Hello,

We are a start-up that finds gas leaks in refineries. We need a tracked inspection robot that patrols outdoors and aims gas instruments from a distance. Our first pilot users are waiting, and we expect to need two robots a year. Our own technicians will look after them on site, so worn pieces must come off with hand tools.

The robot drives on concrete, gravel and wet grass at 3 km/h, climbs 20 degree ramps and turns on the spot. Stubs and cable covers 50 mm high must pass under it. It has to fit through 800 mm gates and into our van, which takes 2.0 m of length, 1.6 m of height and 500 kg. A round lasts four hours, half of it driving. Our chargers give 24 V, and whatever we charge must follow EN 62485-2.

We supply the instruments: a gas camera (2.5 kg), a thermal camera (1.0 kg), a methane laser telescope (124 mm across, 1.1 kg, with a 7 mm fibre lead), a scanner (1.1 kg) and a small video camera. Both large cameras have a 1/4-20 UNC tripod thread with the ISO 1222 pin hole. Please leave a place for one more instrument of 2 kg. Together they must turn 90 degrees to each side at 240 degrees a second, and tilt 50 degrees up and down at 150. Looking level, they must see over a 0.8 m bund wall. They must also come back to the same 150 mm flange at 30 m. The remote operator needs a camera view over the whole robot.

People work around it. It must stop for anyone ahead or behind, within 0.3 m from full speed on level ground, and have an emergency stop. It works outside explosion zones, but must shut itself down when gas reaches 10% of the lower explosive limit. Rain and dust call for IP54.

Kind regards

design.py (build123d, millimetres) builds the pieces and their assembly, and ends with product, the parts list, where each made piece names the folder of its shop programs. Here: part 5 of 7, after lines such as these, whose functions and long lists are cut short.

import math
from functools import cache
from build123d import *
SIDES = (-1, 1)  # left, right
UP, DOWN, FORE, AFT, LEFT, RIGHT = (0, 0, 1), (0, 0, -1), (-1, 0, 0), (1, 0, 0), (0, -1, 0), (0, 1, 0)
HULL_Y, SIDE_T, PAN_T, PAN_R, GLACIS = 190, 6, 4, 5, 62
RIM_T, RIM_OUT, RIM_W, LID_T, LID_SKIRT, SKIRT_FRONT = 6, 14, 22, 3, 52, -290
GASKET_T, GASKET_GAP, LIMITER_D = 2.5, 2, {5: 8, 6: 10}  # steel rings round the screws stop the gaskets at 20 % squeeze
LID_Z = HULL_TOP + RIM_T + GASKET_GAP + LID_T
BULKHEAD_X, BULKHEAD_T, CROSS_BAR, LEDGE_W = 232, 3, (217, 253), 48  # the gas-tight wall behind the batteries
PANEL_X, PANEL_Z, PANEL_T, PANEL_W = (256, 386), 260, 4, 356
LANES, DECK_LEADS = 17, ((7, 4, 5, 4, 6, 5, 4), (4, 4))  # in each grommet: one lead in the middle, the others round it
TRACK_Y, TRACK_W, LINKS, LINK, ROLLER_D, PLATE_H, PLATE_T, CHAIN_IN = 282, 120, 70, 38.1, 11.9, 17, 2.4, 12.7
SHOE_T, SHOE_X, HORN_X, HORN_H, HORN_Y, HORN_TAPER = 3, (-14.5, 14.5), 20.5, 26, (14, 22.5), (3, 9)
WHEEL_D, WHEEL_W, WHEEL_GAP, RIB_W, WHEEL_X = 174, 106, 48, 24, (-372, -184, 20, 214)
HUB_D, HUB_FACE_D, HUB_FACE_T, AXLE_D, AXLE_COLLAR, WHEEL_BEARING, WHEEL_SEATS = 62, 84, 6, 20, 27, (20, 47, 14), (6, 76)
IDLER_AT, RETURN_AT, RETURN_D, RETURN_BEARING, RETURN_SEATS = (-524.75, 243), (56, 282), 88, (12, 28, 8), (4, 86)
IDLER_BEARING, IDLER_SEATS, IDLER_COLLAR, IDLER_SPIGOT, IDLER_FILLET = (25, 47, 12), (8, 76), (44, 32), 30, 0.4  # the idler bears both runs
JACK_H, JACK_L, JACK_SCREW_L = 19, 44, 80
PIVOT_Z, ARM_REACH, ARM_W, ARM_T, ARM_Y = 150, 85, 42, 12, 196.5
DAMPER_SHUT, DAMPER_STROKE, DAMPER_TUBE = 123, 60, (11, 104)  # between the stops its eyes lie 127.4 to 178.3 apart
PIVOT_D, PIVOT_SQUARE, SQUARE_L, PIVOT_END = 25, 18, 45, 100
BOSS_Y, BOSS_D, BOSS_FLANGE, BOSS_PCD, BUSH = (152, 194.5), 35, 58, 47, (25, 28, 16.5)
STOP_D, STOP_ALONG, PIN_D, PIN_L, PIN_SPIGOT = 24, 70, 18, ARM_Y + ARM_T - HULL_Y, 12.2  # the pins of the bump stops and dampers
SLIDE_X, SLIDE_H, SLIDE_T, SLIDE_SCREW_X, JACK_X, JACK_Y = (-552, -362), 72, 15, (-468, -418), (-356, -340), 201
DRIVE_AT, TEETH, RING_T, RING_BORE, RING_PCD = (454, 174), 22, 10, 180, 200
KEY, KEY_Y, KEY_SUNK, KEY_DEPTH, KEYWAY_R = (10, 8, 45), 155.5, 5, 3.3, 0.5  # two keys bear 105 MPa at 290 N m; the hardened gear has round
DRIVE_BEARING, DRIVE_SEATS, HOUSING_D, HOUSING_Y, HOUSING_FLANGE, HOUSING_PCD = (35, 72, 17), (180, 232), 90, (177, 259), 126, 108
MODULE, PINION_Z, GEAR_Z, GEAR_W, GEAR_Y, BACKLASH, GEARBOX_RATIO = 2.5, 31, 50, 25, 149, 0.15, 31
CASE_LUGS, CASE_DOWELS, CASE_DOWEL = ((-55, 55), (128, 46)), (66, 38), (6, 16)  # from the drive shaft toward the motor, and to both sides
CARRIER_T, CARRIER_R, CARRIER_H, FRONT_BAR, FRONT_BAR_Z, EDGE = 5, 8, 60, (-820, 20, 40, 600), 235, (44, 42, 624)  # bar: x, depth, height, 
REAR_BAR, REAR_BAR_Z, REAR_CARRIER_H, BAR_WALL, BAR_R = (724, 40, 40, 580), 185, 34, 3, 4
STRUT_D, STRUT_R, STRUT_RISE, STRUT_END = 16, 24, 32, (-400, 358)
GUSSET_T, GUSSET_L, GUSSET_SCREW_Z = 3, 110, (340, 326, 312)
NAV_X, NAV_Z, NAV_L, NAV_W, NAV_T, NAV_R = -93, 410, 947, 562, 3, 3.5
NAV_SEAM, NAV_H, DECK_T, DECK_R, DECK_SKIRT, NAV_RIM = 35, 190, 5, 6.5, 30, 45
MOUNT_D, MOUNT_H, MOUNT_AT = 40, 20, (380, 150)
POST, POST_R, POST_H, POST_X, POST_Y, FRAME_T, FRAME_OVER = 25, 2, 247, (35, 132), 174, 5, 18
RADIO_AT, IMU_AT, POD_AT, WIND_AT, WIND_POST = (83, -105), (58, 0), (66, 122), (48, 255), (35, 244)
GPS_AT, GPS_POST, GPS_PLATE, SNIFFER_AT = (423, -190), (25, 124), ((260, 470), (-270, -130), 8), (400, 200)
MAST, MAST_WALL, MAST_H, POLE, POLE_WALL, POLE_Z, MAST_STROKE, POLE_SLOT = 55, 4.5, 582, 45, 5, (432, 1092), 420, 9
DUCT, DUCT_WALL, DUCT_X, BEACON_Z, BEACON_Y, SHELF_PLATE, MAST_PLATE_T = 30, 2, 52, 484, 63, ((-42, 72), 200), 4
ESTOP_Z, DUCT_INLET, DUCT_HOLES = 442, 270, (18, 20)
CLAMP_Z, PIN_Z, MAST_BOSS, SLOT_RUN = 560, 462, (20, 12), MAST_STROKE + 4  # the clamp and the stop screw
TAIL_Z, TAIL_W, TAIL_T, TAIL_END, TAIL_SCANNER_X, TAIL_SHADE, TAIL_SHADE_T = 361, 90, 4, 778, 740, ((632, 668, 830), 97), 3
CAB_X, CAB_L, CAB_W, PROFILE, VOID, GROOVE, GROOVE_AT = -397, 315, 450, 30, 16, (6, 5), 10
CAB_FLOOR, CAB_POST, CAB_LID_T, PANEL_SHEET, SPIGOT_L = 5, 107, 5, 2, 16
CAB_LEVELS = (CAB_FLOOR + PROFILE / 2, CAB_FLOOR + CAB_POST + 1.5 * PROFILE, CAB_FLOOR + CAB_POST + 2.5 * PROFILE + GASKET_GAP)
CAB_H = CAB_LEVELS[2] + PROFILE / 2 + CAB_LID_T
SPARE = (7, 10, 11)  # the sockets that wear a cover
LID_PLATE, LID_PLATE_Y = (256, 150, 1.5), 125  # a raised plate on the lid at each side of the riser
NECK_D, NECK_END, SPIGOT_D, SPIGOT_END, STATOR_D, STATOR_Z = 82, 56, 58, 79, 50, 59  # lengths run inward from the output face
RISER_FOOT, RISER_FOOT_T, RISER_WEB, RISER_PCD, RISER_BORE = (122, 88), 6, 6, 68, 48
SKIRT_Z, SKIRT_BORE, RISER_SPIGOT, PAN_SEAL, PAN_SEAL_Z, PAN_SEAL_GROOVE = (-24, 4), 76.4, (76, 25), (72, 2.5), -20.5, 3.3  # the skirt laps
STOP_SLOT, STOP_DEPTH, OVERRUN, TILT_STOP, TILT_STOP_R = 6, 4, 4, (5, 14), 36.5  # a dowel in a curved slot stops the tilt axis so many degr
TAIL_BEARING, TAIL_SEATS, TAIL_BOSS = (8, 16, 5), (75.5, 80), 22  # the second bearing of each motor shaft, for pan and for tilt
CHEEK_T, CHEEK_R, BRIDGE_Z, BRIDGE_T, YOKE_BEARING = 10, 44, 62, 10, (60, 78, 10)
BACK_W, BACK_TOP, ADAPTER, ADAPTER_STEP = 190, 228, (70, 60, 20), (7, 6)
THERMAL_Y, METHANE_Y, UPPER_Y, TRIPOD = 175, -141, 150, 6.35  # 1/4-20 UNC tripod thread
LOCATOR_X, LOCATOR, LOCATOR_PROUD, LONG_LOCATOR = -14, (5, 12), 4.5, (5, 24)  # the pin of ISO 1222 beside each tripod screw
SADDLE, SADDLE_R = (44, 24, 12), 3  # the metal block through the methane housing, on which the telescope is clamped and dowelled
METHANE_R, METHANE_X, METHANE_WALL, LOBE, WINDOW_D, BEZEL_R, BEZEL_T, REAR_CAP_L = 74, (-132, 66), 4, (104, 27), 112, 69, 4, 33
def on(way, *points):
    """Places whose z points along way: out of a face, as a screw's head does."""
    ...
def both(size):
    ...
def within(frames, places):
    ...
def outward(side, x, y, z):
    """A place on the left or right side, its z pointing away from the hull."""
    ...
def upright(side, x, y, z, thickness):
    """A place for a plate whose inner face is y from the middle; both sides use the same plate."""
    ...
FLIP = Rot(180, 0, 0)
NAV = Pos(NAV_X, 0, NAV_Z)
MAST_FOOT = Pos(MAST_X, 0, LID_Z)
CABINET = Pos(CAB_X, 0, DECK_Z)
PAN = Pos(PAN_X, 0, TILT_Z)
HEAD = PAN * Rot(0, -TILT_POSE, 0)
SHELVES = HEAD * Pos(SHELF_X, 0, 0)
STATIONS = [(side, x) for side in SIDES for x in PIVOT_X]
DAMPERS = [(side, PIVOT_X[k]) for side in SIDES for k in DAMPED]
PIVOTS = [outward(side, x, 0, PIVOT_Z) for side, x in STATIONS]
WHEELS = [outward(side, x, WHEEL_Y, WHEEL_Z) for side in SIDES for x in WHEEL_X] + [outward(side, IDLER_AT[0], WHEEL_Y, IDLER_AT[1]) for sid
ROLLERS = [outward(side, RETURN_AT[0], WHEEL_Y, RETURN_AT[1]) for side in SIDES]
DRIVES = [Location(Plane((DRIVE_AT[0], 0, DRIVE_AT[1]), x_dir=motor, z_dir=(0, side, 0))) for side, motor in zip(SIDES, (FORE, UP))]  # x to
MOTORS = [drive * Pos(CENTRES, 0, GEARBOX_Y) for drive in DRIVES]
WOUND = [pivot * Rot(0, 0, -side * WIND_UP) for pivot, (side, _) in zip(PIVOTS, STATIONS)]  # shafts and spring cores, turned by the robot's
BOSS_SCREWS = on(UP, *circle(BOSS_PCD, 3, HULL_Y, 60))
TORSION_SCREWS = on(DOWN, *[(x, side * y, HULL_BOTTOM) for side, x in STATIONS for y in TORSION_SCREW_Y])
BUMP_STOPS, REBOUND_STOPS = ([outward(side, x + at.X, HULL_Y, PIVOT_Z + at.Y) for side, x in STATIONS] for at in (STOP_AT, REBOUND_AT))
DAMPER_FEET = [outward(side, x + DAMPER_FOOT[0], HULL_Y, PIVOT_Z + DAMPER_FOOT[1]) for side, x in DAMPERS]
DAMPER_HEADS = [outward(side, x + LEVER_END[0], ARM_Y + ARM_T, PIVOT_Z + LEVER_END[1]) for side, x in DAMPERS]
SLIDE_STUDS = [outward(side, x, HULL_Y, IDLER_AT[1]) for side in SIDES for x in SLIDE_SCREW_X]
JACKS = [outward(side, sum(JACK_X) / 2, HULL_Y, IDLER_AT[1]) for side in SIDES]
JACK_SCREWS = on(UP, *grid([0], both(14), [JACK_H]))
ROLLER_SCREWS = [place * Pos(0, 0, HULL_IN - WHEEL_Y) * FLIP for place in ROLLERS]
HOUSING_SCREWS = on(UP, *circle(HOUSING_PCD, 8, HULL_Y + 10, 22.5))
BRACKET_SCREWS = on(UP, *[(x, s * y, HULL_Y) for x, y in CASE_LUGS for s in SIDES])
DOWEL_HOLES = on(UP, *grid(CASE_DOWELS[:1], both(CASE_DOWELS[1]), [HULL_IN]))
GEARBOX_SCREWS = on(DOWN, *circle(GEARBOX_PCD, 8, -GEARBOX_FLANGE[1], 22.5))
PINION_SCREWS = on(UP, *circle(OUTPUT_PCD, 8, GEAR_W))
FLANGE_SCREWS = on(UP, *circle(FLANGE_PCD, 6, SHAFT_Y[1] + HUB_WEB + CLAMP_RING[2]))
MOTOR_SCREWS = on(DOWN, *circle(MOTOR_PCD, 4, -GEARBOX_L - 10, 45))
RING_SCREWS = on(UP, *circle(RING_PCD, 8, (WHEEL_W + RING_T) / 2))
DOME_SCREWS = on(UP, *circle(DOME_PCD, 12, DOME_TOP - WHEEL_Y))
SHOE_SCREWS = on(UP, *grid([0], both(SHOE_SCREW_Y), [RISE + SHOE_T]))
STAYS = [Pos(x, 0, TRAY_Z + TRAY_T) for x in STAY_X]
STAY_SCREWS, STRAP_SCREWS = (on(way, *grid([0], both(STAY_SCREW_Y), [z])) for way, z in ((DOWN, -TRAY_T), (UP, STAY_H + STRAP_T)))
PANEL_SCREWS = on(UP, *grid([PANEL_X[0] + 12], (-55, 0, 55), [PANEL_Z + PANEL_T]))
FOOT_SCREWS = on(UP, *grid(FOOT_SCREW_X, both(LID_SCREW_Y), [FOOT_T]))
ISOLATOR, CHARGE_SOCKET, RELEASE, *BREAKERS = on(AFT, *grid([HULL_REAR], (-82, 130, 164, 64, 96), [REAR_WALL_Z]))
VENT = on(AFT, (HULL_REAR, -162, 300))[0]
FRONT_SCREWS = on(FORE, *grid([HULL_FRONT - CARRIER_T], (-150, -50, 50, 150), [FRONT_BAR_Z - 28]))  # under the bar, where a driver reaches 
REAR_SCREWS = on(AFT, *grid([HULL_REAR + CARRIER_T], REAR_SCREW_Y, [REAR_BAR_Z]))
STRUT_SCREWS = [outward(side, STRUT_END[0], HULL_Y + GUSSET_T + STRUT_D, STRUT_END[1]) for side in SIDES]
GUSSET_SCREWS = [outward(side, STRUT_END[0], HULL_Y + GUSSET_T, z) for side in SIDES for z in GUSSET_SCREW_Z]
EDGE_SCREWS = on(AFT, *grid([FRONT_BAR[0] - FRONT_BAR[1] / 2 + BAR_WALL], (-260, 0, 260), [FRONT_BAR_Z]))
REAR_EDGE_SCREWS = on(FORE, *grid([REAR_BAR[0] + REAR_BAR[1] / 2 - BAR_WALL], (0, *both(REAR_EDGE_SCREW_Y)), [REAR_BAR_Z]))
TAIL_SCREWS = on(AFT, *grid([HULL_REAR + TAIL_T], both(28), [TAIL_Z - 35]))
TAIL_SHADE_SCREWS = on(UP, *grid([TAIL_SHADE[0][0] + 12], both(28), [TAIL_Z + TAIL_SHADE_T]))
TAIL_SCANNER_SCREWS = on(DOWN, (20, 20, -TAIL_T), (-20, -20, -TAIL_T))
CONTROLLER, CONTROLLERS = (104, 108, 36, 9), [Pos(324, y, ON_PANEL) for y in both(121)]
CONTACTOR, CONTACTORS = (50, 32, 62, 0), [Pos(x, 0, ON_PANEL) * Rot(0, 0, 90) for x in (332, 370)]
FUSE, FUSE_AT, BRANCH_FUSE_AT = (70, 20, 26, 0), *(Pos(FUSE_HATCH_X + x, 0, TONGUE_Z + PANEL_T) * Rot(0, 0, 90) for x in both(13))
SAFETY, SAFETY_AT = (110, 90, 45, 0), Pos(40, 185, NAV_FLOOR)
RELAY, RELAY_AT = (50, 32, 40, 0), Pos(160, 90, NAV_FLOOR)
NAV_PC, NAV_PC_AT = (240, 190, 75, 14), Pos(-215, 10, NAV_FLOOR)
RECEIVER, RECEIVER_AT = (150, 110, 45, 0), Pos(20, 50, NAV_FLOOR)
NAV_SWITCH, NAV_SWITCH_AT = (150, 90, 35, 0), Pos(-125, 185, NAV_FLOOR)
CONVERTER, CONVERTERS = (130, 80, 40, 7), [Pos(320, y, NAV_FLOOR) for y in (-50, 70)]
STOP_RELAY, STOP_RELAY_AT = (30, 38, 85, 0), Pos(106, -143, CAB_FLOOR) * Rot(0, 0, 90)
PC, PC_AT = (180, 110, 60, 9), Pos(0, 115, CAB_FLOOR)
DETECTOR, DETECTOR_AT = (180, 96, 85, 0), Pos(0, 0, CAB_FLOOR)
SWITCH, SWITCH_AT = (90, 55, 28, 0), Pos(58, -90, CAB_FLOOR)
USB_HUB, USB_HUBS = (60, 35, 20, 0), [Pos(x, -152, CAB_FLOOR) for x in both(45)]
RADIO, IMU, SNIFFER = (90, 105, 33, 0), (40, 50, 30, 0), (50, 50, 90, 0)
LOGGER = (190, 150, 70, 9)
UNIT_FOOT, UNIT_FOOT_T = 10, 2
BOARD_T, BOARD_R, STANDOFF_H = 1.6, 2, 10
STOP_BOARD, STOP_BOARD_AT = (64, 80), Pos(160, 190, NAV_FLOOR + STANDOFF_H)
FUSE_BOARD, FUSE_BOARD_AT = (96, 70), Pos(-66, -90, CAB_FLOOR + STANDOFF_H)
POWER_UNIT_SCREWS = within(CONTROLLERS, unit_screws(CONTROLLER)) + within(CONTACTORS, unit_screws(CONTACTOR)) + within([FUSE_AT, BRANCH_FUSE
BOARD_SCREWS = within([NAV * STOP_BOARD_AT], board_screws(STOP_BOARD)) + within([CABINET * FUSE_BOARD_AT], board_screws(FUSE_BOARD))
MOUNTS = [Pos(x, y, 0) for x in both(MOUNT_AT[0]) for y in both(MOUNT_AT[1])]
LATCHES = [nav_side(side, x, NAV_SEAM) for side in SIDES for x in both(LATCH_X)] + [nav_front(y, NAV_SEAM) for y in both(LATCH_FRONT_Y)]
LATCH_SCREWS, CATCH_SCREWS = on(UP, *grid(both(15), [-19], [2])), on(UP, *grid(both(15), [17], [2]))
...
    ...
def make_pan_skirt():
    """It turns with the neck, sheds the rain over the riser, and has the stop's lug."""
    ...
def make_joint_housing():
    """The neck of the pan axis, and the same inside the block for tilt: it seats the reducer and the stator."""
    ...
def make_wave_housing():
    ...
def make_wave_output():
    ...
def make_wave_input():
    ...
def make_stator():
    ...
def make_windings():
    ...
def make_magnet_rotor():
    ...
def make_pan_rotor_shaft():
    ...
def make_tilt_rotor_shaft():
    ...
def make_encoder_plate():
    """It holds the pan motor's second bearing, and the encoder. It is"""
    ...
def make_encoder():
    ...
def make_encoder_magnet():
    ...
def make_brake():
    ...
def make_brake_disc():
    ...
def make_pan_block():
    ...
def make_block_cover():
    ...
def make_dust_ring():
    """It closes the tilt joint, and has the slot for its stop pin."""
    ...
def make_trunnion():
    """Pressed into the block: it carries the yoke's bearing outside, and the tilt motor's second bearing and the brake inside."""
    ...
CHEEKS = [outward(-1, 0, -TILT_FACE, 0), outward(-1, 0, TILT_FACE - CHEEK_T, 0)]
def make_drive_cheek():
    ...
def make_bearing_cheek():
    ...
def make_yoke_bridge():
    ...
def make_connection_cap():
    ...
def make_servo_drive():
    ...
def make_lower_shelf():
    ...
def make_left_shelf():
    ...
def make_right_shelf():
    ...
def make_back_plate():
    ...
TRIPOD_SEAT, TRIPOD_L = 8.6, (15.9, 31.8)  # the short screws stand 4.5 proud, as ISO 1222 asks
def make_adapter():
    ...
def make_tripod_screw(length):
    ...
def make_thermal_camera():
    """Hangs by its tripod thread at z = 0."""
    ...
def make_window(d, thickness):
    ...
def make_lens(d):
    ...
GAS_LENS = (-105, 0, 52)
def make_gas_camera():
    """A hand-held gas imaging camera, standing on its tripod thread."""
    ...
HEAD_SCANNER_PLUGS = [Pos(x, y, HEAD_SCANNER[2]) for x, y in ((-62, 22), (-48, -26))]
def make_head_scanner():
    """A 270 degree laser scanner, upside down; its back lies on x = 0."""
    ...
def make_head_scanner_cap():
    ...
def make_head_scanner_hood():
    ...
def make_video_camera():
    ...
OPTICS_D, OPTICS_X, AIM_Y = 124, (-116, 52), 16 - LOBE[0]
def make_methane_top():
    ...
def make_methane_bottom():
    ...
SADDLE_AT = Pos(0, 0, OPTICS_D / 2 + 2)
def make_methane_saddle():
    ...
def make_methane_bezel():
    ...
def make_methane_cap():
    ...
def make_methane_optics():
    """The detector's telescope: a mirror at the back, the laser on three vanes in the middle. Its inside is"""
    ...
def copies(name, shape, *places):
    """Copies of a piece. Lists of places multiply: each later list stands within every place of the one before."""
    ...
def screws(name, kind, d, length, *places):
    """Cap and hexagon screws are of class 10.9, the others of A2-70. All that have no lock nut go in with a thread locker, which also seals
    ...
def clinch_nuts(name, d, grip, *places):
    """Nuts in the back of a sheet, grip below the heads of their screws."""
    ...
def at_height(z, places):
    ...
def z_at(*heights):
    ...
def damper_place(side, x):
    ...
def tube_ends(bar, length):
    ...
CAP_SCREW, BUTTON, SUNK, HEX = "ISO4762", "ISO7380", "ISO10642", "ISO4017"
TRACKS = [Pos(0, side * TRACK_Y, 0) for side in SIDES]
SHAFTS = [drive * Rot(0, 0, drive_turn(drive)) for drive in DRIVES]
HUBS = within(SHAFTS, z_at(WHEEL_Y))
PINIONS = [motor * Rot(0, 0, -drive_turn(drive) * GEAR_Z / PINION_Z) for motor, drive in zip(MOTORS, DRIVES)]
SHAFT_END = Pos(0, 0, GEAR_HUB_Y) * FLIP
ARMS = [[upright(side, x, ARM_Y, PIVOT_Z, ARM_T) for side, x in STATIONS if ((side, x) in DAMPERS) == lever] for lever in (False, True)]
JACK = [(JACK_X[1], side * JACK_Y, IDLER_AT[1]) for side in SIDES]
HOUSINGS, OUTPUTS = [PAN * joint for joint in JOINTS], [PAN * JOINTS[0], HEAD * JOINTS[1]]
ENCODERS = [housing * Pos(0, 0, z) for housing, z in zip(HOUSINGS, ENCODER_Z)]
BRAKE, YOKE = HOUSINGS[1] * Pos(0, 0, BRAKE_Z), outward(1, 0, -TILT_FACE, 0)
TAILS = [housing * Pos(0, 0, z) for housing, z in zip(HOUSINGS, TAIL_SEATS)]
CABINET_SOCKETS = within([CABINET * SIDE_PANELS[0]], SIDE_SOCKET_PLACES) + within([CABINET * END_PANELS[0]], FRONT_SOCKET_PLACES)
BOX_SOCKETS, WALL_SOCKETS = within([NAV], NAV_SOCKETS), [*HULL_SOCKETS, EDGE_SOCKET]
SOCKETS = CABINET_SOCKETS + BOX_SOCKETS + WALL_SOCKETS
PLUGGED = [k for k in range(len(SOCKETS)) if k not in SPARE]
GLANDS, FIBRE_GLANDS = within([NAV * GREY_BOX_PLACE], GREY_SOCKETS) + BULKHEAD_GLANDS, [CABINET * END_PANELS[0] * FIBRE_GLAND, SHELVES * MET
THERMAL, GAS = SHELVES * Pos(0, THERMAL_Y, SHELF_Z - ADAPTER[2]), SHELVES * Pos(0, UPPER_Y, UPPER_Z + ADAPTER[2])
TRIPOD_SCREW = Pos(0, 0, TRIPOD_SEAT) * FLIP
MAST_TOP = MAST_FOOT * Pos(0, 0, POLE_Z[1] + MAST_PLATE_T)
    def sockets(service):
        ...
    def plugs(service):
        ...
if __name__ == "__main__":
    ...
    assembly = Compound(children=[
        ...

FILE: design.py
        *copies("Battery pad", make_battery_pad(), FOAM_PLACES),  # Battery pad
        *screws("Strap screw", SUNK, 5, 16, STAYS, STRAP_SCREWS),  # Strap screw
        *copies("Power panel", make_power_panel()),  # Power panel
        *screws("Panel screw", BUTTON, 6, 12, PANEL_SCREWS),  # Panel screw
        *clinch_nuts("Panel nut", 6, PANEL_T + PAN_T, PANEL_SCREWS),  # Panel nut
        *copies("Motor controller", make_unit(*CONTROLLER), CONTROLLERS),  # Motor controller
        *copies("Contactor", make_unit(*CONTACTOR), CONTACTORS),  # Contactor
        *copies("Main fuse", make_unit(*FUSE), FUSE_AT),  # Main fuse
        *copies("Branch fuse", make_unit(*FUSE), BRANCH_FUSE_AT),  # Branch fuse
        *screws("Power unit screw", BUTTON, 4, 6, POWER_UNIT_SCREWS),  # Power unit screw
        *copies("Isolator", make_isolator(), ISOLATOR),  # Isolator
        *copies("Isolator key", make_isolator_key(), ISOLATOR),  # Isolator key
        *copies("Isolator nut", make_nut(20, 24, 6), ISOLATOR),  # Isolator nut
        *copies("Breaker", make_breaker(), BREAKERS),  # Breaker
        *copies("Release switch", make_release_switch(), RELEASE),  # Release switch
        *copies("Vent plug", make_vent_plug(), VENT),  # Vent plug
        *copies("Neck nut", make_nut(12, 16, 4), BREAKERS + [VENT * Pos(0, 0, -PAN_T) * FLIP]),  # Neck nut
        *copies("Charging socket", make_socket("Charging"), CHARGE_SOCKET),  # Charging socket
        *screws("Charging socket screw", BUTTON, 3, 8, CHARGE_SOCKET, SOCKET_SCREWS),  # Charging socket screw
        *copies("Stop board", make_stop_board(), NAV * STOP_BOARD_AT),  # Stop board
        *copies("Fuse board", make_fuse_board(), CABINET * FUSE_BOARD_AT),  # Fuse board
        *copies("Standoff", make_standoff(), BOARD_SCREWS, z_at(-BOARD_T - STANDOFF_H)),  # Standoff
        *screws("Board screw", "ISO7045", 3, 6, BOARD_SCREWS),  # Board screw

        *copies("Front carrier", make_front_carrier()),  # Front carrier
        *copies("Front bar", make_front_bar(), FRONT_BAR_PLACE),  # Front bar
        *copies("Bumper strut", make_bumper_strut(), [Pos(STRUT_FOOT) * Pos(0, side * (HULL_Y + GUSSET_T + STRUT_D / 2), 0) for side in SIDES]),  # Bumper strut
        *copies("Strut gusset", make_strut_gusset(), [upright(side, STRUT_END[0], HULL_Y, STRUT_END[1], GUSSET_T) for side in SIDES]),  # Strut gusset
        *screws("Gusset screw", BUTTON, 5, 10, GUSSET_SCREWS),  # Gusset screw
        *copies("Front bar plug", make_tube_plug(*FRONT_BAR[1:3]), tube_ends(FRONT_BAR_PLACE, FRONT_BAR[3])),  # Front bar plug
        *copies("Safety edge", make_safety_edge()),  # Safety edge
        *screws("Edge screw", BUTTON, 6, 12, EDGE_SCREWS),  # Edge screw
        *screws("Strut screw", BUTTON, 6, 25, STRUT_SCREWS),  # Strut screw
        *copies("Rear carrier", make_rear_carrier()),  # Rear carrier
        *copies("Rear bar", make_rear_bar(), REAR_BAR_PLACE),  # Rear bar
        *copies("Rear bar plug", make_tube_plug(*REAR_BAR[1:3]), tube_ends(REAR_BAR_PLACE, REAR_BAR[3])),  # Rear bar plug
        *copies("Rear edge", make_rear_edge()),  # Rear edge
        *screws("Rear edge screw", BUTTON, 6, 12, REAR_EDGE_SCREWS),  # Rear edge screw
        *screws("Bumper screw", CAP_SCREW, 8, 16, FRONT_SCREWS + REAR_SCREWS),  # Bumper screw
        *clinch_nuts("Bumper nut", 8, CARRIER_T + PAN_T, FRONT_SCREWS + REAR_SCREWS),  # Bumper nut

        *copies("Pivot boss", make_pivot_boss(), PIVOTS),  # Pivot boss
        *screws("Boss screw", BUTTON, 5, 16, PIVOTS, BOSS_SCREWS),  # Boss screw
        *copies("Pivot bush", make_pivot_bush(), PIVOTS, [Pos(0, 0, BOSS_Y[0]) * FLIP, Pos(0, 0, BOSS_Y[1])]),  # Pivot bush
        *copies("Pivot seal", make_o_ring(PIVOT_D, 1.8), PIVOTS, z_at(BOSS_Y[1] - BUSH[2] + 0.5)),  # Pivot seal
        *copies("Torsion housing", make_torsion_housing(), [Pos(x, 0, PIVOT_Z) * Rot(0, 0, 90 - 90 * side) for side, x in STATIONS]),  # Torsion housing
        *copies("Torsion core", make_torsion_core(), WOUND),  # Torsion core
        *screws("Torsion screw", BUTTON, 8, 16, TORSION_SCREWS),  # Torsion screw
        *copies("Pivot shaft", make_pivot_shaft(), WOUND),  # Pivot shaft
        *copies("Pivot circlip", make_circlip(PIVOT_D), PIVOTS, z_at(PIVOT_CLIP_Y + 0.05)),  # Pivot circlip
        *copies("Wheel arm", make_wheel_arm(), ARMS[0]),  # Wheel arm
        *copies("Lever arm", make_lever_arm(), ARMS[1]),  # Lever arm
        *copies("Wheel axle", make_wheel_axle(), WHEELS[:-2]),  # Wheel axle
        *copies("Stop pin", make_stop_pin(), BUMP_STOPS + REBOUND_STOPS),  # Stop pin
        *copies("Bump stop", make_bump_stop(), BUMP_STOPS + REBOUND_STOPS),  # Bump stop
        *copies("Damper tube", make_damper_tube(), [damper_place(*at) for at in DAMPERS]),  # Damper tube
        *copies("Damper rod", make_damper_rod(), [damper_place(*at) for at in DAMPERS]),  # Damper rod
        *copies("Damper pin", make_damper_pin(), DAMPER_FEET),  # Damper pin
        *copies("Shoulder screw", make_shoulder_screw(), DAMPER_HEADS + within(DAMPER_FEET, z_at(PIN_L))),  # Shoulder screw
        *copies("Idler slide", make_idler_slide(), [upright(side, 0, HULL_Y, IDLER_AT[1], SLIDE_T) for side in SIDES]),  # Idler slide
        *copies("Idler axle", make_idler_axle(), WHEELS[-2:]),  # Idler axle
        *copies("Slide stud", make_slide_stud(), SLIDE_STUDS, z_at(-SIDE_T)),  # Slide stud
        *copies("Slide washer", make_ring(10.5, 20, 2), SLIDE_STUDS, z_at(SLIDE_T)),  # Slide washer
        *copies("Slide nut", make_lock_nut(10, 16, 8.4, 11.4), SLIDE_STUDS, z_at(SLIDE_T + 2)),  # Slide nut
        *copies("Tension block", make_tension_block(), JACKS),  # Tension block
        *screws("Block screw", CAP_SCREW, 6, 25, JACKS, JACK_SCREWS),  # Block screw
        *screws("Tension screw", HEX, 8, JACK_SCREW_L, on(AFT, *JACK), z_at(SLIDE_X[1] + JACK_SCREW_L - JACK_X[1])),  # Tension screw
        *copies("Tension nut", make_nut(8, 13, 6.8), on(AFT, *JACK)),  # Tension nut
        *copies("Wheel", make_wheel(), WHEELS),  # Wheel
        *copies("Wheel hub", make_wheel_hub(), WHEELS),  # Wheel hub
        *copies("Hub circlip", make_circlip(HUB_D), WHEELS, z_at(HUB_CLIP_Z + 0.05)),  # Hub circlip
        *copies("Wheel bearing inner", make_inner_ring(*WHEEL_BEARING), WHEELS[:-2], z_at(*WHEEL_SEATS)),  # Wheel bearing inner
        *copies("Wheel bearing outer", make_outer_ring(*WHEEL_BEARING), WHEELS[:-2], z_at(*WHEEL_SEATS)),  # Wheel bearing outer
        *copies("Wheel circlip", make_circlip(AXLE_D), WHEELS[:-2], z_at(WHEEL_SEATS[1] + WHEEL_BEARING[2] + 0.05)),  # Wheel circlip
        *copies("Idler bearing inner", make_inner_ring(*IDLER_BEARING), WHEELS[-2:], z_at(*IDLER_SEATS)),  # Idler bearing inner
        *copies("Idler bearing outer", make_outer_ring(*IDLER_BEARING), WHEELS[-2:], z_at(*IDLER_SEATS)),  # Idler bearing outer
        *copies("Idler circlip", make_circlip(IDLER_BEARING[0]), WHEELS[-2:], z_at(IDLER_SEATS[1] + IDLER_BEARING[2] + 0.05)),  # Idler circlip
        *copies("Wheel cap", make_wheel_cap(), WHEELS, z_at(WHEEL_W)),  # Wheel cap
        *copies("Roller axle", make_roller_axle(), ROLLERS),  # Roller axle
        *screws("Roller screw", BUTTON, 10, 20, ROLLER_SCREWS),  # Roller screw
        *copies("Return roller", make_return_roller(), ROLLERS),  # Return roller
        *copies("Roller bearing inner", make_inner_ring(*RETURN_BEARING), ROLLERS, z_at(*RETURN_SEATS)),  # Roller bearing inner
        *copies("Roller bearing outer", make_outer_ring(*RETURN_BEARING), ROLLERS, z_at(*RETURN_SEATS)),  # Roller bearing outer
        *copies("Roller circlip", make_circlip(RETURN_BEARING[0]), ROLLERS, z_at(RETURN_SEATS[1] + RETURN_BEARING[2] + 0.05)),  # Roller circlip
        *copies("Roller cap", make_roller_cap(), ROLLERS, z_at(WHEEL_W)),  # Roller cap

        *copies("Shaft housing", make_shaft_housing(), DRIVES),  # Shaft housing
        *screws("Housing screw", CAP_SCREW, 6, 16, DRIVES, HOUSING_SCREWS),  # Housing screw
        *copies("Drive bearing inner", make_inner_ring(*DRIVE_BEARING), DRIVES, z_at(*DRIVE_SEATS)),  # Drive bearing inner
        *copies("Drive bearing outer", make_outer_ring(*DRIVE_BEARING), DRIVES, z_at(*DRIVE_SEATS)),  # Drive bearing outer
        *copies("Bearing spacer", make_bearing_spacer(), DRIVES, z_at(DRIVE_SEATS[0] + DRIVE_BEARING[2])),  # Bearing spacer
        *copies("Shaft seal", make_shaft_seal(), DRIVES, z_at(HOUSING_Y[1] - 8)),  # Shaft seal
        *copies("Drive shaft", make_drive_shaft(), SHAFTS),  # Drive shaft
        *copies("Gear key", make_key(*KEY), SHAFTS, KEY_PLACES),  # Gear key
        *copies("Drive gear", make_drive_gear(), SHAFTS, z_at(GEAR_Y)),  # Drive gear
        *copies("End washer", make_end_washer(), SHAFTS, SHAFT_END),  # End washer
        *screws("Shaft screw", CAP_SCREW, 10, 25, SHAFTS, SHAFT_END, z_at(5)),  # Shaft screw
        *copies("Drive hub", make_drive_hub(), HUBS),  # Drive hub
        *copies("Clamp ring", make_clamp_ring(), SHAFTS),  # Clamp ring
        *screws("Flange screw", CAP_SCREW, 8, 30, SHAFTS, FLANGE_SCREWS),  # Flange screw
        *copies("Sprocket ring", make_sprocket_ring(), HUBS, z_at((WHEEL_W - RING_T) / 2)),  # Sprocket ring
        *screws("Ring screw", CAP_SCREW, 8, 25, HUBS, RING_SCREWS),  # Ring screw
        *copies("Drive cover", make_drive_cover(), HUBS),  # Drive cover
        *screws("Cover screw", BUTTON, 4, 20, HUBS, DOME_SCREWS),  # Cover screw
        *copies("Motor bracket", make_motor_bracket(), DRIVES),  # Motor bracket
        *copies("Case cover", make_case_cover(), DRIVES),  # Case cover
        *copies("Case dowel", make_dowel(*CASE_DOWEL), DRIVES, DOWEL_HOLES, z_at(-CASE_DOWEL[1] - 0.5)),  # Case dowel
        *screws("Bracket screw", CAP_SCREW, 8, 30, DRIVES, BRACKET_SCREWS),  # Bracket screw
        *copies("Gearbox case", make_gearbox_case(), MOTORS),  # Gearbox case
        *copies("Gearbox shaft", make_gearbox_shaft(), PINIONS),  # Gearbox shaft
        *copies("Gearbox sun", make_gearbox_sun(), MOTORS),  # Gearbox sun
        *screws("Gearbox screw", CAP_SCREW, 5, 20, MOTORS, GEARBOX_SCREWS),  # Gearbox screw
        *copies("Pinion", make_pinion(), PINIONS, z_at(PINION_AT)),  # Pinion
        *screws("Pinion screw", CAP_SCREW, 6, 35, PINIONS, z_at(PINION_AT), PINION_SCREWS),  # Pinion screw
        *copies("Motor case", make_motor_case(), MOTORS),  # Motor case
        *copies("Motor rotor", make_motor_rotor(), MOTORS),  # Motor rotor
        *screws("Motor screw", CAP_SCREW, 6, 20, MOTORS, MOTOR_SCREWS),  # Motor screw
        *copies("Track chain", make_chain(), TRACKS),  # Track chain
        *copies("Track shoe", make_track_shoe(), TRACKS, link_places()),  # Track shoe
        *copies("Track pad", make_track_pad(), TRACKS, link_places(), PAD_PLACE),  # Track pad
        *screws("Shoe screw", BUTTON, 5, 12, TRACKS, link_places(), SHOE_SCREWS),  # Shoe screw
        *copies("Shoe nut", make_lock_nut(5, 8, 4.7, 6.2), TRACKS, link_places(), SHOE_SCREWS, z_at(-SHOE_T - PLATE_T), FLIP),  # Shoe nut

        *copies("Rubber mount", make_nav_mount(), NAV, MOUNTS, z_at(LID_Z - NAV_Z)),  # Rubber mount
        *copies("Mount washer", make_ring(8.4, MOUNT_D, NAV_Z - LID_Z - MOUNT_H), NAV, MOUNTS, z_at(LID_Z + MOUNT_H - NAV_Z)),  # Mount washer
        *screws("Mount screw", BUTTON, 8, 10, NAV, MOUNTS, z_at(LID_Z - LID_T - NAV_Z), FLIP),  # Mount screw
        *screws("Nav tray screw", BUTTON, 8, 12, NAV, MOUNTS, z_at(NAV_T)),  # Nav tray screw
        *copies("Nav tray", make_nav_tray(), NAV),  # Nav tray
        *copies("Nav seal", make_nav_seal(), NAV),  # Nav seal
        *copies("Nav box", make_nav_box(), NAV),  # Nav box
        *copies("Nav floor", make_nav_floor(), NAV),  # Nav floor
        *copies("Deck", make_deck(), NAV),  # Deck
        *screws("Deck screw", BUTTON, 5, 10, NAV, DECK_SCREWS),  # Deck screw
        *clinch_nuts("Rim nut", 5, DECK_T + NAV_T, NAV, DECK_SCREWS),  # Rim nut
        *copies("Front deck grommet", make_grommet(DECK_T, DECK_LEADS[0]), NAV * DECK_GROMMETS[0]),  # Front deck grommet
        *copies("Rear deck grommet", make_grommet(DECK_T, DECK_LEADS[1]), NAV * DECK_GROMMETS[1]),  # Rear deck grommet
        *copies("Nav computer", make_unit(*NAV_PC), NAV * NAV_PC_AT),  # Nav computer
        *copies("GPS receiver", make_unit(*RECEIVER), NAV * RECEIVER_AT),  # GPS receiver
        *copies("Nav switch", make_unit(*NAV_SWITCH), NAV * NAV_SWITCH_AT),  # Nav switch
        *copies("Converter", make_unit(*CONVERTER), NAV, CONVERTERS),  # Converter
        *copies("Safety controller", make_unit(*SAFETY), NAV * SAFETY_AT),  # Safety controller
        *copies("Power relay", make_unit(*RELAY), NAV * RELAY_AT),  # Power relay
        *screws("Nav unit screw", BUTTON, 4, 8, NAV, NAV_UNIT_SCREWS),  # Nav unit screw
        *clinch_nuts("Nav unit nut", 4, UNIT_FOOT_T + NAV_T, NAV, NAV_UNIT_SCREWS),  # Nav unit nut
        *copies("Latch", make_latch(), NAV, LATCHES),  # Latch
        *copies("Latch grip", make_latch_grip(), NAV, LATCHES),  # Latch grip
        *copies("Latch catch", make_latch_catch(), NAV, LATCHES),  # Latch catch
        *screws("Latch screw", BUTTON, 4, 8, NAV, LATCHES, LATCH_SCREWS + CATCH_SCREWS),  # Latch screw
        *clinch_nuts("Latch nut", 4, 2 + NAV_T, NAV, LATCHES, LATCH_SCREWS),  # Latch nut
        *clinch_nuts("Catch nut", 4, 2 + NAV_T, NAV, LATCHES, CATCH_SCREWS),  # Catch nut
        *copies("Box handle", make_box_handle(), NAV, GRIPS),  # Box handle
        *copies("Handle strip", make_handle_strip(), NAV, GRIPS),  # Handle strip
        *screws("Box handle screw", CAP_SCREW, 8, 20, NAV, GRIPS, GRIP_SCREWS),  # Box handle screw
        *copies("Push button", make_push_button(), NAV, PUSH_BUTTONS),  # Push button
        *copies("Button nut", make_nut(16, 19, 4), within([NAV], within(PUSH_BUTTONS, z_at(-NAV_T))) + within([RELEASE], z_at(-PAN_T)), FLIP),  # Button nut
        *copies("Front scanner", make_front_scanner(), NAV * SCANNER),  # Front scanner
        *copies("Scanner window", make_scanner_window(), NAV * SCANNER),  # Scanner window
        *copies("Scanner fork", make_scanner_fork(), NAV * SCANNER),  # Scanner fork
        *screws("Fork screw", BUTTON, 6, 10, NAV, FORK_SCREWS),  # Fork screw
        *clinch_nuts("Fork nut", 6, 2 * NAV_T, NAV, FORK_SCREWS),  # Fork nut
        *screws("Scanner screw", BUTTON, 6, 12, NAV * SCANNER, SCANNER_SIDE_SCREWS),  # Scanner screw
        *copies("Sun shade", make_sun_shade(), NAV * SCANNER),  # Sun shade
        *screws("Shade screw", BUTTON, 5, 10, NAV * SCANNER, SHADE_SCREWS),  # Shade screw
        *copies("Frame post", make_frame_post(), NAV, POSTS),  # Frame post
        *copies("Frame top", make_frame_top(), NAV),  # Frame top
        *screws("Post foot screw", CAP_SCREW, 6, 16, NAV, POSTS + [WIND_PLACE], POST_ENDS[0]),  # Post foot screw
        *screws("Post top screw", BUTTON, 6, 16, NAV, POSTS, POST_ENDS[1]),  # Post top screw
        *copies("Radio", make_unit(*RADIO), NAV * RADIO_PLACE),  # Radio
        *copies("Inertial sensor", make_unit(*IMU), NAV * IMU_PLACE),  # Inertial sensor
        *copies("Gas safety sensor", make_unit(*SNIFFER), NAV * SNIFFER_PLACE),  # Gas safety sensor
        *screws("Deck unit screw", BUTTON, 4, 6, NAV, DECK_UNIT_SCREWS),  # Deck unit screw
        *copies("Dome antenna", make_dome_antenna(), NAV * POD_PLACE),  # Dome antenna
        *screws("Dome screw", BUTTON, 6, 16, NAV * POD_PLACE, z_at(-FRAME_T), FLIP),  # Dome screw
        *copies("Wind post", make_wind_post(), NAV * WIND_PLACE),  # Wind post
        *copies("Wind sensor", make_wind_sensor(), NAV * WIND_PLACE, z_at(WIND_POST[1])),  # Wind sensor
        *copies("GPS plate", make_gps_plate(), NAV),  # GPS plate
        *screws("GPS plate screw", BUTTON, 4, 12, NAV, GPS_SCREWS),  # GPS plate screw
        *copies("Antenna post", make_antenna_post(), NAV * GPS_PLACE),  # Antenna post
        *screws("Antenna post screw", SUNK, 6, 20, NAV * GPS_PLACE, z_at(-GPS_PLATE[2]), FLIP),  # Antenna post screw
        *copies("GPS antenna", make_gps_antenna(), NAV * GPS_PLACE, z_at(GPS_POST[1])),  # GPS antenna
        *copies("Equipment box", make_equipment_box(), NAV * GREY_BOX_PLACE),  # Equipment box
        *copies("Data logger", make_unit(*LOGGER), NAV * GREY_BOX_PLACE, z_at(4)),  # Data logger
        *copies("Equipment lid", make_equipment_lid(), NAV * GREY_BOX_PLACE),  # Equipment lid
        *screws("Equipment box screw", BUTTON, 4, 12, NAV * GREY_BOX_PLACE, GREY_BOX_SCREWS),  # Equipment box screw
        *screws("Equipment lid screw", CAP_SCREW, 5, 50, NAV * GREY_BOX_PLACE, GREY_LID_SCREWS),  # Equipment lid screw

        *copies("Mast foot", make_mast_foot(), MAST_FOOT),  # Mast foot
        *screws("Mast foot screw", CAP_SCREW, 5, 25, MAST_FOOT, FOOT_SCREWS),  # Mast foot screw
        *copies("Mast tube", make_mast_tube(), MAST_FOOT),  # Mast tube
        *copies("Cable duct", make_cable_duct(), MAST_FOOT, Pos(DUCT_X, 0, 0)),  # Cable duct
        *copies("Beacon shelf", make_beacon_shelf(), MAST_FOOT, z_at(BEACON_Z)),  # Beacon shelf
        *copies("Duct grommet", make_open_grommet(DUCT_HOLES[0], DUCT_WALL), MAST_FOOT * Pos(DUCT_X, 0, 0) * DUCT_MOUTH),  # Duct grommet
        *copies("Shelf grommet", make_open_grommet(DUCT_HOLES[1], MAST_PLATE_T), MAST_FOOT * Pos(DUCT_X, 0, BEACON_Z + MAST_PLATE_T)),  # Shelf grommet
        *copies("Beacon base", make_beacon_base(), MAST_FOOT, BEACONS),  # Beacon base
        *copies("Beacon dome", make_beacon_dome(), MAST_FOOT, BEACONS),  # Beacon dome
        *screws("Beacon screw", BUTTON, 4, 12, MAST_FOOT, BEACONS, BEACON_SCREWS),  # Beacon screw
        *copies("Stop box", make_stop_box(), MAST_FOOT * ESTOP),  # Stop box
        *copies("Stop button", make_stop_button(), MAST_FOOT * ESTOP),  # Stop button
        *screws("Stop box screw", CAP_SCREW, 4, 8, MAST_FOOT * ESTOP, ESTOP_SCREWS),  # Stop box screw
        *copies("Mast pole", make_mast_pole(), MAST_FOOT),  # Mast pole
        *copies("Mast boss", make_mast_boss(), MAST_FOOT, [MAST_CLAMP, MAST_PIN]),  # Mast boss
        *copies("Star knob", make_star_knob(), MAST_FOOT * MAST_CLAMP, z_at(KNOB_STUD - (MAST - POLE) / 2)),  # Star knob

        *screws("Mast stop screw", CAP_SCREW, 8, 20, MAST_FOOT * MAST_PIN, z_at(MAST_BOSS[1])),  # Mast stop screw
        *copies("Mast top", make_mast_top(), MAST_TOP),  # Mast top
        *copies("Mast head", make_mast_head(), MAST_TOP),  # Mast head
        *screws("Mast head screw", CAP_SCREW, 5, 12, MAST_TOP, MAST_HEAD_SCREWS),  # Mast head screw
        *copies("Tail camera", make_tail_camera(), MAST_TOP, TAIL_VIEW),  # Tail camera
        *screws("Tail camera screw", BUTTON, 3, 8, MAST_TOP, TAIL_VIEW, TAIL_VIEW_SCREWS),  # Tail camera screw
        *copies("Tail bracket", make_tail_bracket()),  # Tail bracket
        *screws("Tail screw", BUTTON, 6, 12, TAIL_SCREWS),  # Tail screw
        *clinch_nuts("Tail nut", 6, TAIL_T + PAN_T, TAIL_SCREWS),  # Tail nut
        *copies("Tail shade", make_tail_shade()),  # Tail shade
        *screws("Tail shade screw", BUTTON, 4, 8, TAIL_SHADE_SCREWS),  # Tail shade screw
        *copies("Lip edge", make_lip_edge(), LIP),  # Lip edge
        *copies("Rear scanner", make_rear_scanner(), TAIL_SCANNER),  # Rear scanner
        *copies("Rear scanner top", make_rear_scanner_top(), TAIL_SCANNER),  # Rear scanner top
        *screws("Rear scanner screw", CAP_SCREW, 3, 8, TAIL_SCANNER, TAIL_SCANNER_SCREWS),  # Rear scanner screw

        *copies("Cabinet floor", make_cabinet_floor(), CABINET),  # Cabinet floor
        *screws("Cabinet screw", CAP_SCREW, 8, 16, CABINET, CABINET_SCREWS),  # Cabinet screw
        *clinch_nuts("Deck nut", 8, CAB_FLOOR + DECK_T, CABINET, CABINET_SCREWS),  # Deck nut
        *screws("Floor screw", SUNK, 5, 12, CABINET, FLOOR_SCREWS),  # Floor screw
        *copies("Floor rail", make_floor_rail(), CABINET, END_RAILS[0]),  # Floor rail
        *copies("Side rail", make_side_rail(), CABINET, SIDE_RAILS[0] + SIDE_RAILS[2]),  # Side rail
        *copies("Top rail", make_top_rail(), CABINET * END_RAILS[1][0]),  # Top rail
        *copies("Rear top rail", make_rear_top_rail(), CABINET * END_RAILS[1][1]),  # Rear top rail
        *copies("Handle rail", make_handle_rail(), CABINET, SIDE_RAILS[1]),  # Handle rail
        *copies("Front lid rail", make_front_lid_rail(), CABINET * END_RAILS[2][0]),  # Front lid rail
        *copies("Rear lid rail", make_rear_lid_rail(), CABINET * END_RAILS[2][1]),  # Rear lid rail
        *copies("Cabinet post", make_cabinet_post(), CABINET, CORNERS, z_at(PANEL_MID)),  # Cabinet post
        *copies("Floor corner", make_corner(1), CABINET, CORNERS, z_at(CAB_LEVELS[0])),  # Floor corner
        *copies("Top corner", make_corner(-1), CABINET, CORNERS, z_at(CAB_LEVELS[1])),  # Top corner
        *copies("Lid corner", make_corner(0), CABINET, CORNERS, z_at(CAB_LEVELS[2])),  # Lid corner
        *copies("Socket panel", make_socket_panel(), CABINET * SIDE_PANELS[0]),  # Socket panel
        *copies("Side panel", make_side_panel(), CABINET * SIDE_PANELS[1]),  # Side panel
        *copies("Front panel", make_front_panel(), CABINET * END_PANELS[0]),  # Front panel
        *copies("Front cover", make_front_cover(), CABINET * END_PANELS[0]),  # Front cover
        *copies("Rear panel", make_rear_panel(), CABINET * END_PANELS[1]),  # Rear panel
        *copies("Side seal", make_panel_seal(RAIL_L[0]), CABINET, SIDE_PANELS),  # Side seal
        *copies("End seal", make_panel_seal(RAIL_L[1]), CABINET, END_PANELS),  # End seal
        *sockets("Supply"),  # Socket
        *sockets("Drive"),  # Drive socket
        *sockets("Outlet"),  # Outlet socket
        *sockets("Camera"),  # Camera socket
        *sockets("Network"),  # Network socket
        *sockets("USB"),  # USB socket
        *sockets("Bus"),  # Bus socket
        *sockets("Serial"),  # Serial socket
        *sockets("Control"),  # Control socket
        *sockets("Scanner"),  # Scanner socket
        *sockets("Stop"),  # Stop socket
        *sockets("Enable"),  # Enable socket
        *sockets("Edge"),  # Edge socket
        *screws("Socket screw", BUTTON, 3, 10, CABINET_SOCKETS + BOX_SOCKETS, SOCKET_SCREWS),  # Socket screw
        *screws("Wall socket screw", BUTTON, 3, 8, WALL_SOCKETS, SOCKET_SCREWS),  # Wall socket screw
        *copies("Socket plate", make_socket_plate(), within(CABINET_SOCKETS, z_at(-PANEL_SHEET)) + within(BOX_SOCKETS, z_at(-NAV_T))),  # Socket plate
        *copies("Socket cover", make_socket_cover(), [SOCKETS[k] for k in SPARE] + [CHARGE_SOCKET]),  # Socket cover
        *plugs("Supply"),  # Plug
        *plugs("Drive"),  # Drive plug
        *plugs("Outlet"),  # Outlet plug
        *plugs("Camera"),  # Camera plug
        *plugs("Network"),  # Network plug
        *plugs("USB"),  # USB plug
        *plugs("Bus"),  # Bus plug
        *plugs("Control"),  # Control plug
        *plugs("Scanner"),  # Scanner plug
        *plugs("Stop"),  # Stop plug
        *plugs("Enable"),  # Enable plug
        *plugs("Edge"),  # Edge plug
        *copies("Plug boot", make_plug_boot(), [SOCKETS[k] for k in PLUGGED]),  # Plug boot
        *copies("Gland", make_gland(9), GLANDS),  # Gland
        *copies("Fibre gland", make_gland(FIBRE_D), FIBRE_GLANDS),  # Fibre gland
        *copies("Gland nut", make_nut(20, 24, 4), [gland * Pos(0, 0, -wall) for gland, wall in zip(GLANDS + FIBRE_GLANDS, (3, 3, BULKHEAD_T, BULKHEAD_T, PANEL_SHEET, METHANE_WALL))], FLIP),  # Gland nut
        *copies("M12 plug", make_m12_plug(), within([NAV * SCANNER], SCANNER_PLUGS) + within([SHELVES * HEAD_SCANNER_AT], HEAD_SCANNER_PLUGS) + within([HEAD * CAP], within(CAP_SOCKETS, z_at(CAP_SOCKET_H)))),  # M12 plug
        *copies("Inspection computer", make_unit(*PC), CABINET * PC_AT),  # Inspection computer
        *copies("Detector electronics", make_unit(*DETECTOR), CABINET * DETECTOR_AT),  # Detector electronics
        *copies("Network switch", make_unit(*SWITCH), CABINET * SWITCH_AT),  # Network switch
        *copies("USB hub", make_unit(*USB_HUB), CABINET, USB_HUBS),  # USB hub
        *copies("Stop relay", make_unit(*STOP_RELAY), CABINET * STOP_RELAY_AT),  # Stop relay
        *screws("Cabinet unit screw", BUTTON, 4, 6, CABINET, CAB_UNIT_SCREWS),  # Cabinet unit screw
        *copies("Cabinet handle", make_cabinet_handle(), CABINET, HANDLES),  # Cabinet handle
        *screws("Cabinet handle screw", CAP_SCREW, 6, 45, CABINET, HANDLES, HANDLE_SCREWS),  # Cabinet handle screw
        *copies("Cabinet gasket", make_cabinet_gasket(), CABINET),  # Cabinet gasket
        *copies("Cabinet limiter", make_ring(6.4, LIMITER_D[6], GASKET_GAP), CABINET, at_height(CAB_LEVELS[1] + PROFILE / 2, CAB_LID_SCREWS)),  # Cabinet limiter
        *copies("Cabinet lid", make_cabinet_lid(), CABINET),  # Cabinet lid
        *copies("Lid plate", make_lid_plate(), CABINET, [Pos(0, y, CAB_H) for y in both(LID_PLATE_Y)]),  # Lid plate
        *screws("Cabinet lid screw", BUTTON, 6, 45, CABINET, CAB_LID_SCREWS),  # Cabinet lid screw
        *copies("Lid catch", make_lid_catch(), CABINET, LID_CATCHES),  # Lid catch
        *screws("Lid catch screw", BUTTON, 4, 10, CABINET, LID_CATCHES, LID_CATCH_SCREWS),  # Lid catch screw
        *copies("Lower clamp", make_lower_clamp(), CABINET * LOWER_CLAMP),  # Lower clamp
        *screws("Lower clamp screw", CAP_SCREW, 5, 12, CABINET * LOWER_CLAMP, CLAMP_SCREWS),  # Lower clamp screw
        *copies("Upper clamp", make_upper_clamp(), HEAD * CAP * UPPER_CLAMP),  # Upper clamp
        *screws("Upper clamp screw", BUTTON, 5, 10, HEAD * CAP * UPPER_CLAMP, UPPER_CLAMP_SCREWS),  # Upper clamp screw
        *copies("Cable chain", make_cable_chain()),  # Cable chain

        *copies("Riser foot", make_riser_foot(), CABINET * RISER),  # Riser foot
        *screws("Riser foot screw", CAP_SCREW, 6, 16, CABINET * RISER, RISER_FOOT_SCREWS),  # Riser foot screw
        *clinch_nuts("Lid nut", 6, RISER_FOOT_T + CAB_LID_T, CABINET * RISER, RISER_FOOT_SCREWS),  # Lid nut
        *copies("Riser", make_riser(), CABINET * RISER, z_at(RISER_FOOT_T)),  # Riser
        *screws("Riser screw", SUNK, 5, 16, CABINET * RISER, RISER_SCREWS),  # Riser screw
        *copies("Pan seal", make_o_ring(*PAN_SEAL), HOUSINGS[0], z_at(PAN_SEAL_Z)),  # Pan seal
        *copies("Pan skirt", make_pan_skirt(), HOUSINGS[0]),  # Pan skirt
        *copies("Pan buffer", make_pan_buffer(), HOUSINGS[0], BUFFERS),  # Pan buffer
        *screws("Skirt screw", CAP_SCREW, 3, 60, HOUSINGS[0], SKIRT_SCREWS),  # Skirt screw
        *copies("Pan block", make_pan_block(), PAN),  # Pan block
        *copies("Block cover", make_block_cover(), PAN),  # Block cover
        *screws("Block cover screw", BUTTON, 3, 6, PAN, BLOCK_COVER_SCREWS),  # Block cover screw
        *copies("Joint housing", make_joint_housing(), HOUSINGS),  # Joint housing
        *copies("Reducer case", make_wave_housing(), HOUSINGS),  # Reducer case
        *copies("Reducer output", make_wave_output(), OUTPUTS),  # Reducer output
        *copies("Wave generator", make_wave_input(), HOUSINGS),  # Wave generator
        *screws("Reducer screw", CAP_SCREW, 3, 50, HOUSINGS[1], WAVE_SCREWS),  # Reducer screw
        *screws("Output screw", CAP_SCREW, 4, 12, OUTPUTS, OUTPUT_SCREWS),  # Output screw
        *copies("Stator", make_stator(), HOUSINGS, z_at(STATOR_Z)),  # Stator
        *copies("Windings", make_windings(), HOUSINGS, z_at(STATOR_Z)),  # Windings
        *copies("Magnet rotor", make_magnet_rotor(), HOUSINGS, z_at(STATOR_Z - 2)),  # Magnet rotor
        *copies("Pan rotor shaft", make_pan_rotor_shaft(), HOUSINGS[0]),  # Pan rotor shaft
        *copies("Tilt rotor shaft", make_tilt_rotor_shaft(), HOUSINGS[1]),  # Tilt rotor shaft
        *copies("Rotor bearing inner", make_inner_ring(*TAIL_BEARING), TAILS),  # Rotor bearing inner
        *copies("Rotor bearing outer", make_outer_ring(*TAIL_BEARING), TAILS),  # Rotor bearing outer
        *copies("Encoder plate", make_encoder_plate(), ENCODERS[0]),  # Encoder plate
        *copies("Encoder", make_encoder(), ENCODERS),  # Encoder
        *copies("Encoder magnet", make_encoder_magnet(), ENCODERS, z_at(0.5)),  # Encoder magnet
        *screws("Encoder screw", CAP_SCREW, 2.5, 10, ENCODERS, ENCODER_SCREWS),  # Encoder screw
        *copies("Brake", make_brake(), BRAKE),  # Brake
        *copies("Brake disc", make_brake_disc(), BRAKE, z_at(0.2)),  # Brake disc
        *screws("Brake screw", CAP_SCREW, 3, 20, BRAKE, BRAKE_SCREWS),  # Brake screw
        *copies("Dust ring", make_dust_ring(), HOUSINGS[1]),  # Dust ring
        *copies("Trunnion", make_trunnion(), PAN * outward(1, 0, 0, 0)),  # Trunnion
        *copies("Yoke bearing inner", make_inner_ring(*YOKE_BEARING), PAN * YOKE),  # Yoke bearing inner
        *copies("Yoke bearing outer", make_outer_ring(*YOKE_BEARING), HEAD * YOKE),  # Yoke bearing outer
        *copies("Drive cheek", make_drive_cheek(), HEAD * CHEEKS[0]),  # Drive cheek
        *copies("Tilt stop pin", make_dowel(*TILT_STOP), HEAD * CHEEKS[0] * TILT_STOP_AT, z_at(-STOP_DEPTH - 0.5)),  # Tilt stop pin
        *copies("Bearing cheek", make_bearing_cheek(), HEAD * CHEEKS[1]),  # Bearing cheek
        *copies("Yoke bridge", make_yoke_bridge(), HEAD),  # Yoke bridge
        *screws("Bridge screw", CAP_SCREW, 5, 16, HEAD, BRIDGE_SCREWS),  # Bridge screw
        *copies("Connection cap", make_connection_cap(), HEAD * CAP),  # Connection cap
        *copies("M12 socket", make_m12_socket(), HEAD * CAP, CAP_SOCKETS),  # M12 socket
        *screws("Cap screw", CAP_SCREW, 3, 60, HEAD * CAP, CAP_SCREWS),  # Cap screw
        *copies("Servo drive", make_servo_drive(), HEAD * CAP),  # Servo drive
        *screws("Servo screw", CAP_SCREW, 3, 20, HEAD * CAP, SERVO_SCREWS),  # Servo screw

        *copies("Lower shelf", make_lower_shelf(), SHELVES),  # Lower shelf
        *screws("Shelf screw", BUTTON, 6, 16, HEAD, SHELF_SCREWS),  # Shelf screw
        *copies("Back plate", make_back_plate(), SHELVES),  # Back plate
        *copies("Left shelf", make_left_shelf(), SHELVES),  # Left shelf
        *copies("Right shelf", make_right_shelf(), SHELVES),  # Right shelf
        *screws("Back screw", CAP_SCREW, 5, 12, SHELVES, BACK_SCREWS + UPPER_SCREWS),  # Back screw
        *copies("Adapter", make_adapter(), SHELVES, ADAPTERS),  # Adapter
        *screws("Adapter screw", BUTTON, 5, 16, SHELVES, ADAPTERS, ADAPTER_SCREWS),  # Adapter screw
        *copies("Tripod screw", make_tripod_screw(TRIPOD_L[0]), SHELVES, ADAPTERS[::2], TRIPOD_SCREW),  # Tripod screw
        *copies("Long tripod screw", make_tripod_screw(TRIPOD_L[1]), SHELVES * ADAPTERS[1] * TRIPOD_SCREW),  # Long tripod screw
        *copies("Camera pin", make_dowel(*LOCATOR), SHELVES, ADAPTERS[::2], Pos(LOCATOR_X, 0, ADAPTER[2] + LOCATOR_PROUD - LOCATOR[1])),  # Camera pin
        *copies("Thermal camera", make_thermal_camera(), THERMAL),  # Thermal camera
        *copies("Thermal lens", make_lens(50), THERMAL, on(FORE, (-92, 0, -56))),  # Thermal lens
        *copies("Gas camera", make_gas_camera(), GAS),  # Gas camera
        *copies("Gas camera lens", make_lens(52), GAS, on(FORE, GAS_LENS), z_at(-10)),  # Gas camera lens
        *copies("Head scanner", make_head_scanner(), SHELVES * HEAD_SCANNER_AT),  # Head scanner
        *copies("Head scanner cap", make_head_scanner_cap(), SHELVES * HEAD_SCANNER_AT),  # Head scanner cap
        *copies("Head scanner hood", make_head_scanner_hood(), SHELVES * HEAD_SCANNER_AT),  # Head scanner hood
        *screws("Head scanner screw", CAP_SCREW, 5, 12, SHELVES * HEAD_SCANNER_AT, HEAD_SCANNER_SCREWS),  # Head scanner screw
        *copies("Video camera", make_video_camera(), SHELVES * VIDEO_AT),  # Video camera
        *screws("Video screw", CAP_SCREW, 3, 8, SHELVES * VIDEO_AT, VIDEO_SCREWS),  # Video screw
        *copies("Methane top", make_methane_top(), SHELVES * METHANE),  # Methane top
        *copies("Methane bottom", make_methane_bottom(), SHELVES * METHANE),  # Methane bottom
        *copies("Methane optics", make_methane_optics(), SHELVES * METHANE),  # Methane optics
        *copies("Methane saddle", make_methane_saddle(), SHELVES * METHANE * SADDLE_AT),  # Methane saddle
        *copies("Saddle dowel", make_dowel(*LONG_LOCATOR), SHELVES * METHANE * SADDLE_AT, Pos(LOCATOR_X, 0, (SADDLE[2] - LONG_LOCATOR[1]) / 2)),  # Saddle dowel
        *copies("Methane window", make_window(WINDOW_D + 4, 3), SHELVES * METHANE, on(AFT, (METHANE_X[0], 0, 0))),  # Methane window
        *copies("Window seal", make_ring(WINDOW_D, WINDOW_D + 4, 1), SHELVES * METHANE, on(AFT, (METHANE_X[0] + 3, 0, 0))),  # Window seal
        *copies("Aiming laser", make_window(18, 30), SHELVES * METHANE, on(AFT, (METHANE_X[0], AIM_Y, 0))),  # Aiming laser
        *copies("Methane bezel", make_methane_bezel(), SHELVES * METHANE),  # Methane bezel
        *copies("Methane cap", make_methane_cap(), SHELVES * METHANE),  # Methane cap
        *screws("Methane screw", "TAPPING", 2.9, 13, SHELVES * METHANE, BEZEL_SCREWS + REAR_CAP_SCREWS),  # Methane screw
        *screws("Methane side screw", "TAPPING", 2.9, 9.5, SHELVES * METHANE, CAP_SIDE_SCREW),  # Methane side screw
    ])

    STRONG, WEAR = "structural steel S355", "wear steel 450 HB"
    STEEL, SHEET, ALU, EXTRUDED, ALLOY = "mild steel S235", "aluminium 5052-H32", "aluminium 6061-T6", "aluminium 6063-T6", "alloy steel 42CrMo4"
    GREEN, OLIVE, GREY, DARK, BLACK, WHITE = "#46523a paint", "#6b6240 paint", "#7b797b paint", "#38383a paint", "black paint", "#d5d8d6 paint"
    BRIGHT, ZINC, RUBBER, PLASTIC, ORANGE, RED = "aluminium", "zinc steel", "black rubber", "black plastic", "#f06a14 plastic", "#c4161c plastic"
    UNC = (TRIPOD, 1.27)
    MOTOR = "brushless motor 24 V 950 W 3000 rpm with 6 N m spring brake and encoder"
    GEARBOX = f"planetary gearbox size 90, {GEARBOX_RATIO}:1, 200 N m peak, output flange in taper roller bearings for 300 N m of tilt"  # the pinion puts 150 N m on them at the peak
    REDUCER, FRAMELESS = "strain wave reducer unit size 17 with crossed roller output bearing and its own input bearings, 80:1 for pan and 100:1 for tilt", "frameless brushless motor 50x14, 24 V 0.42 N m"
    TORSION, DAMPER = "rubber torsion spring unit with 18 mm square bore, 34 N m at 11 degrees, 140 N m at 30", f"hydraulic damper 8/18, {DAMPER_STROKE} mm stroke"
    LATCH, BEACON, STOP = "toggle latch 70 mm with catch", "LED flashing beacon 24 V 5 W", "emergency stop station, 2 NC contacts"
    FRONT_LIDAR, REAR_LIDAR = "laser scanner 180 degrees with protective field outputs, 24 V 20 W", "compact laser scanner 270 degrees with protective field outputs, 24 V 8 W"
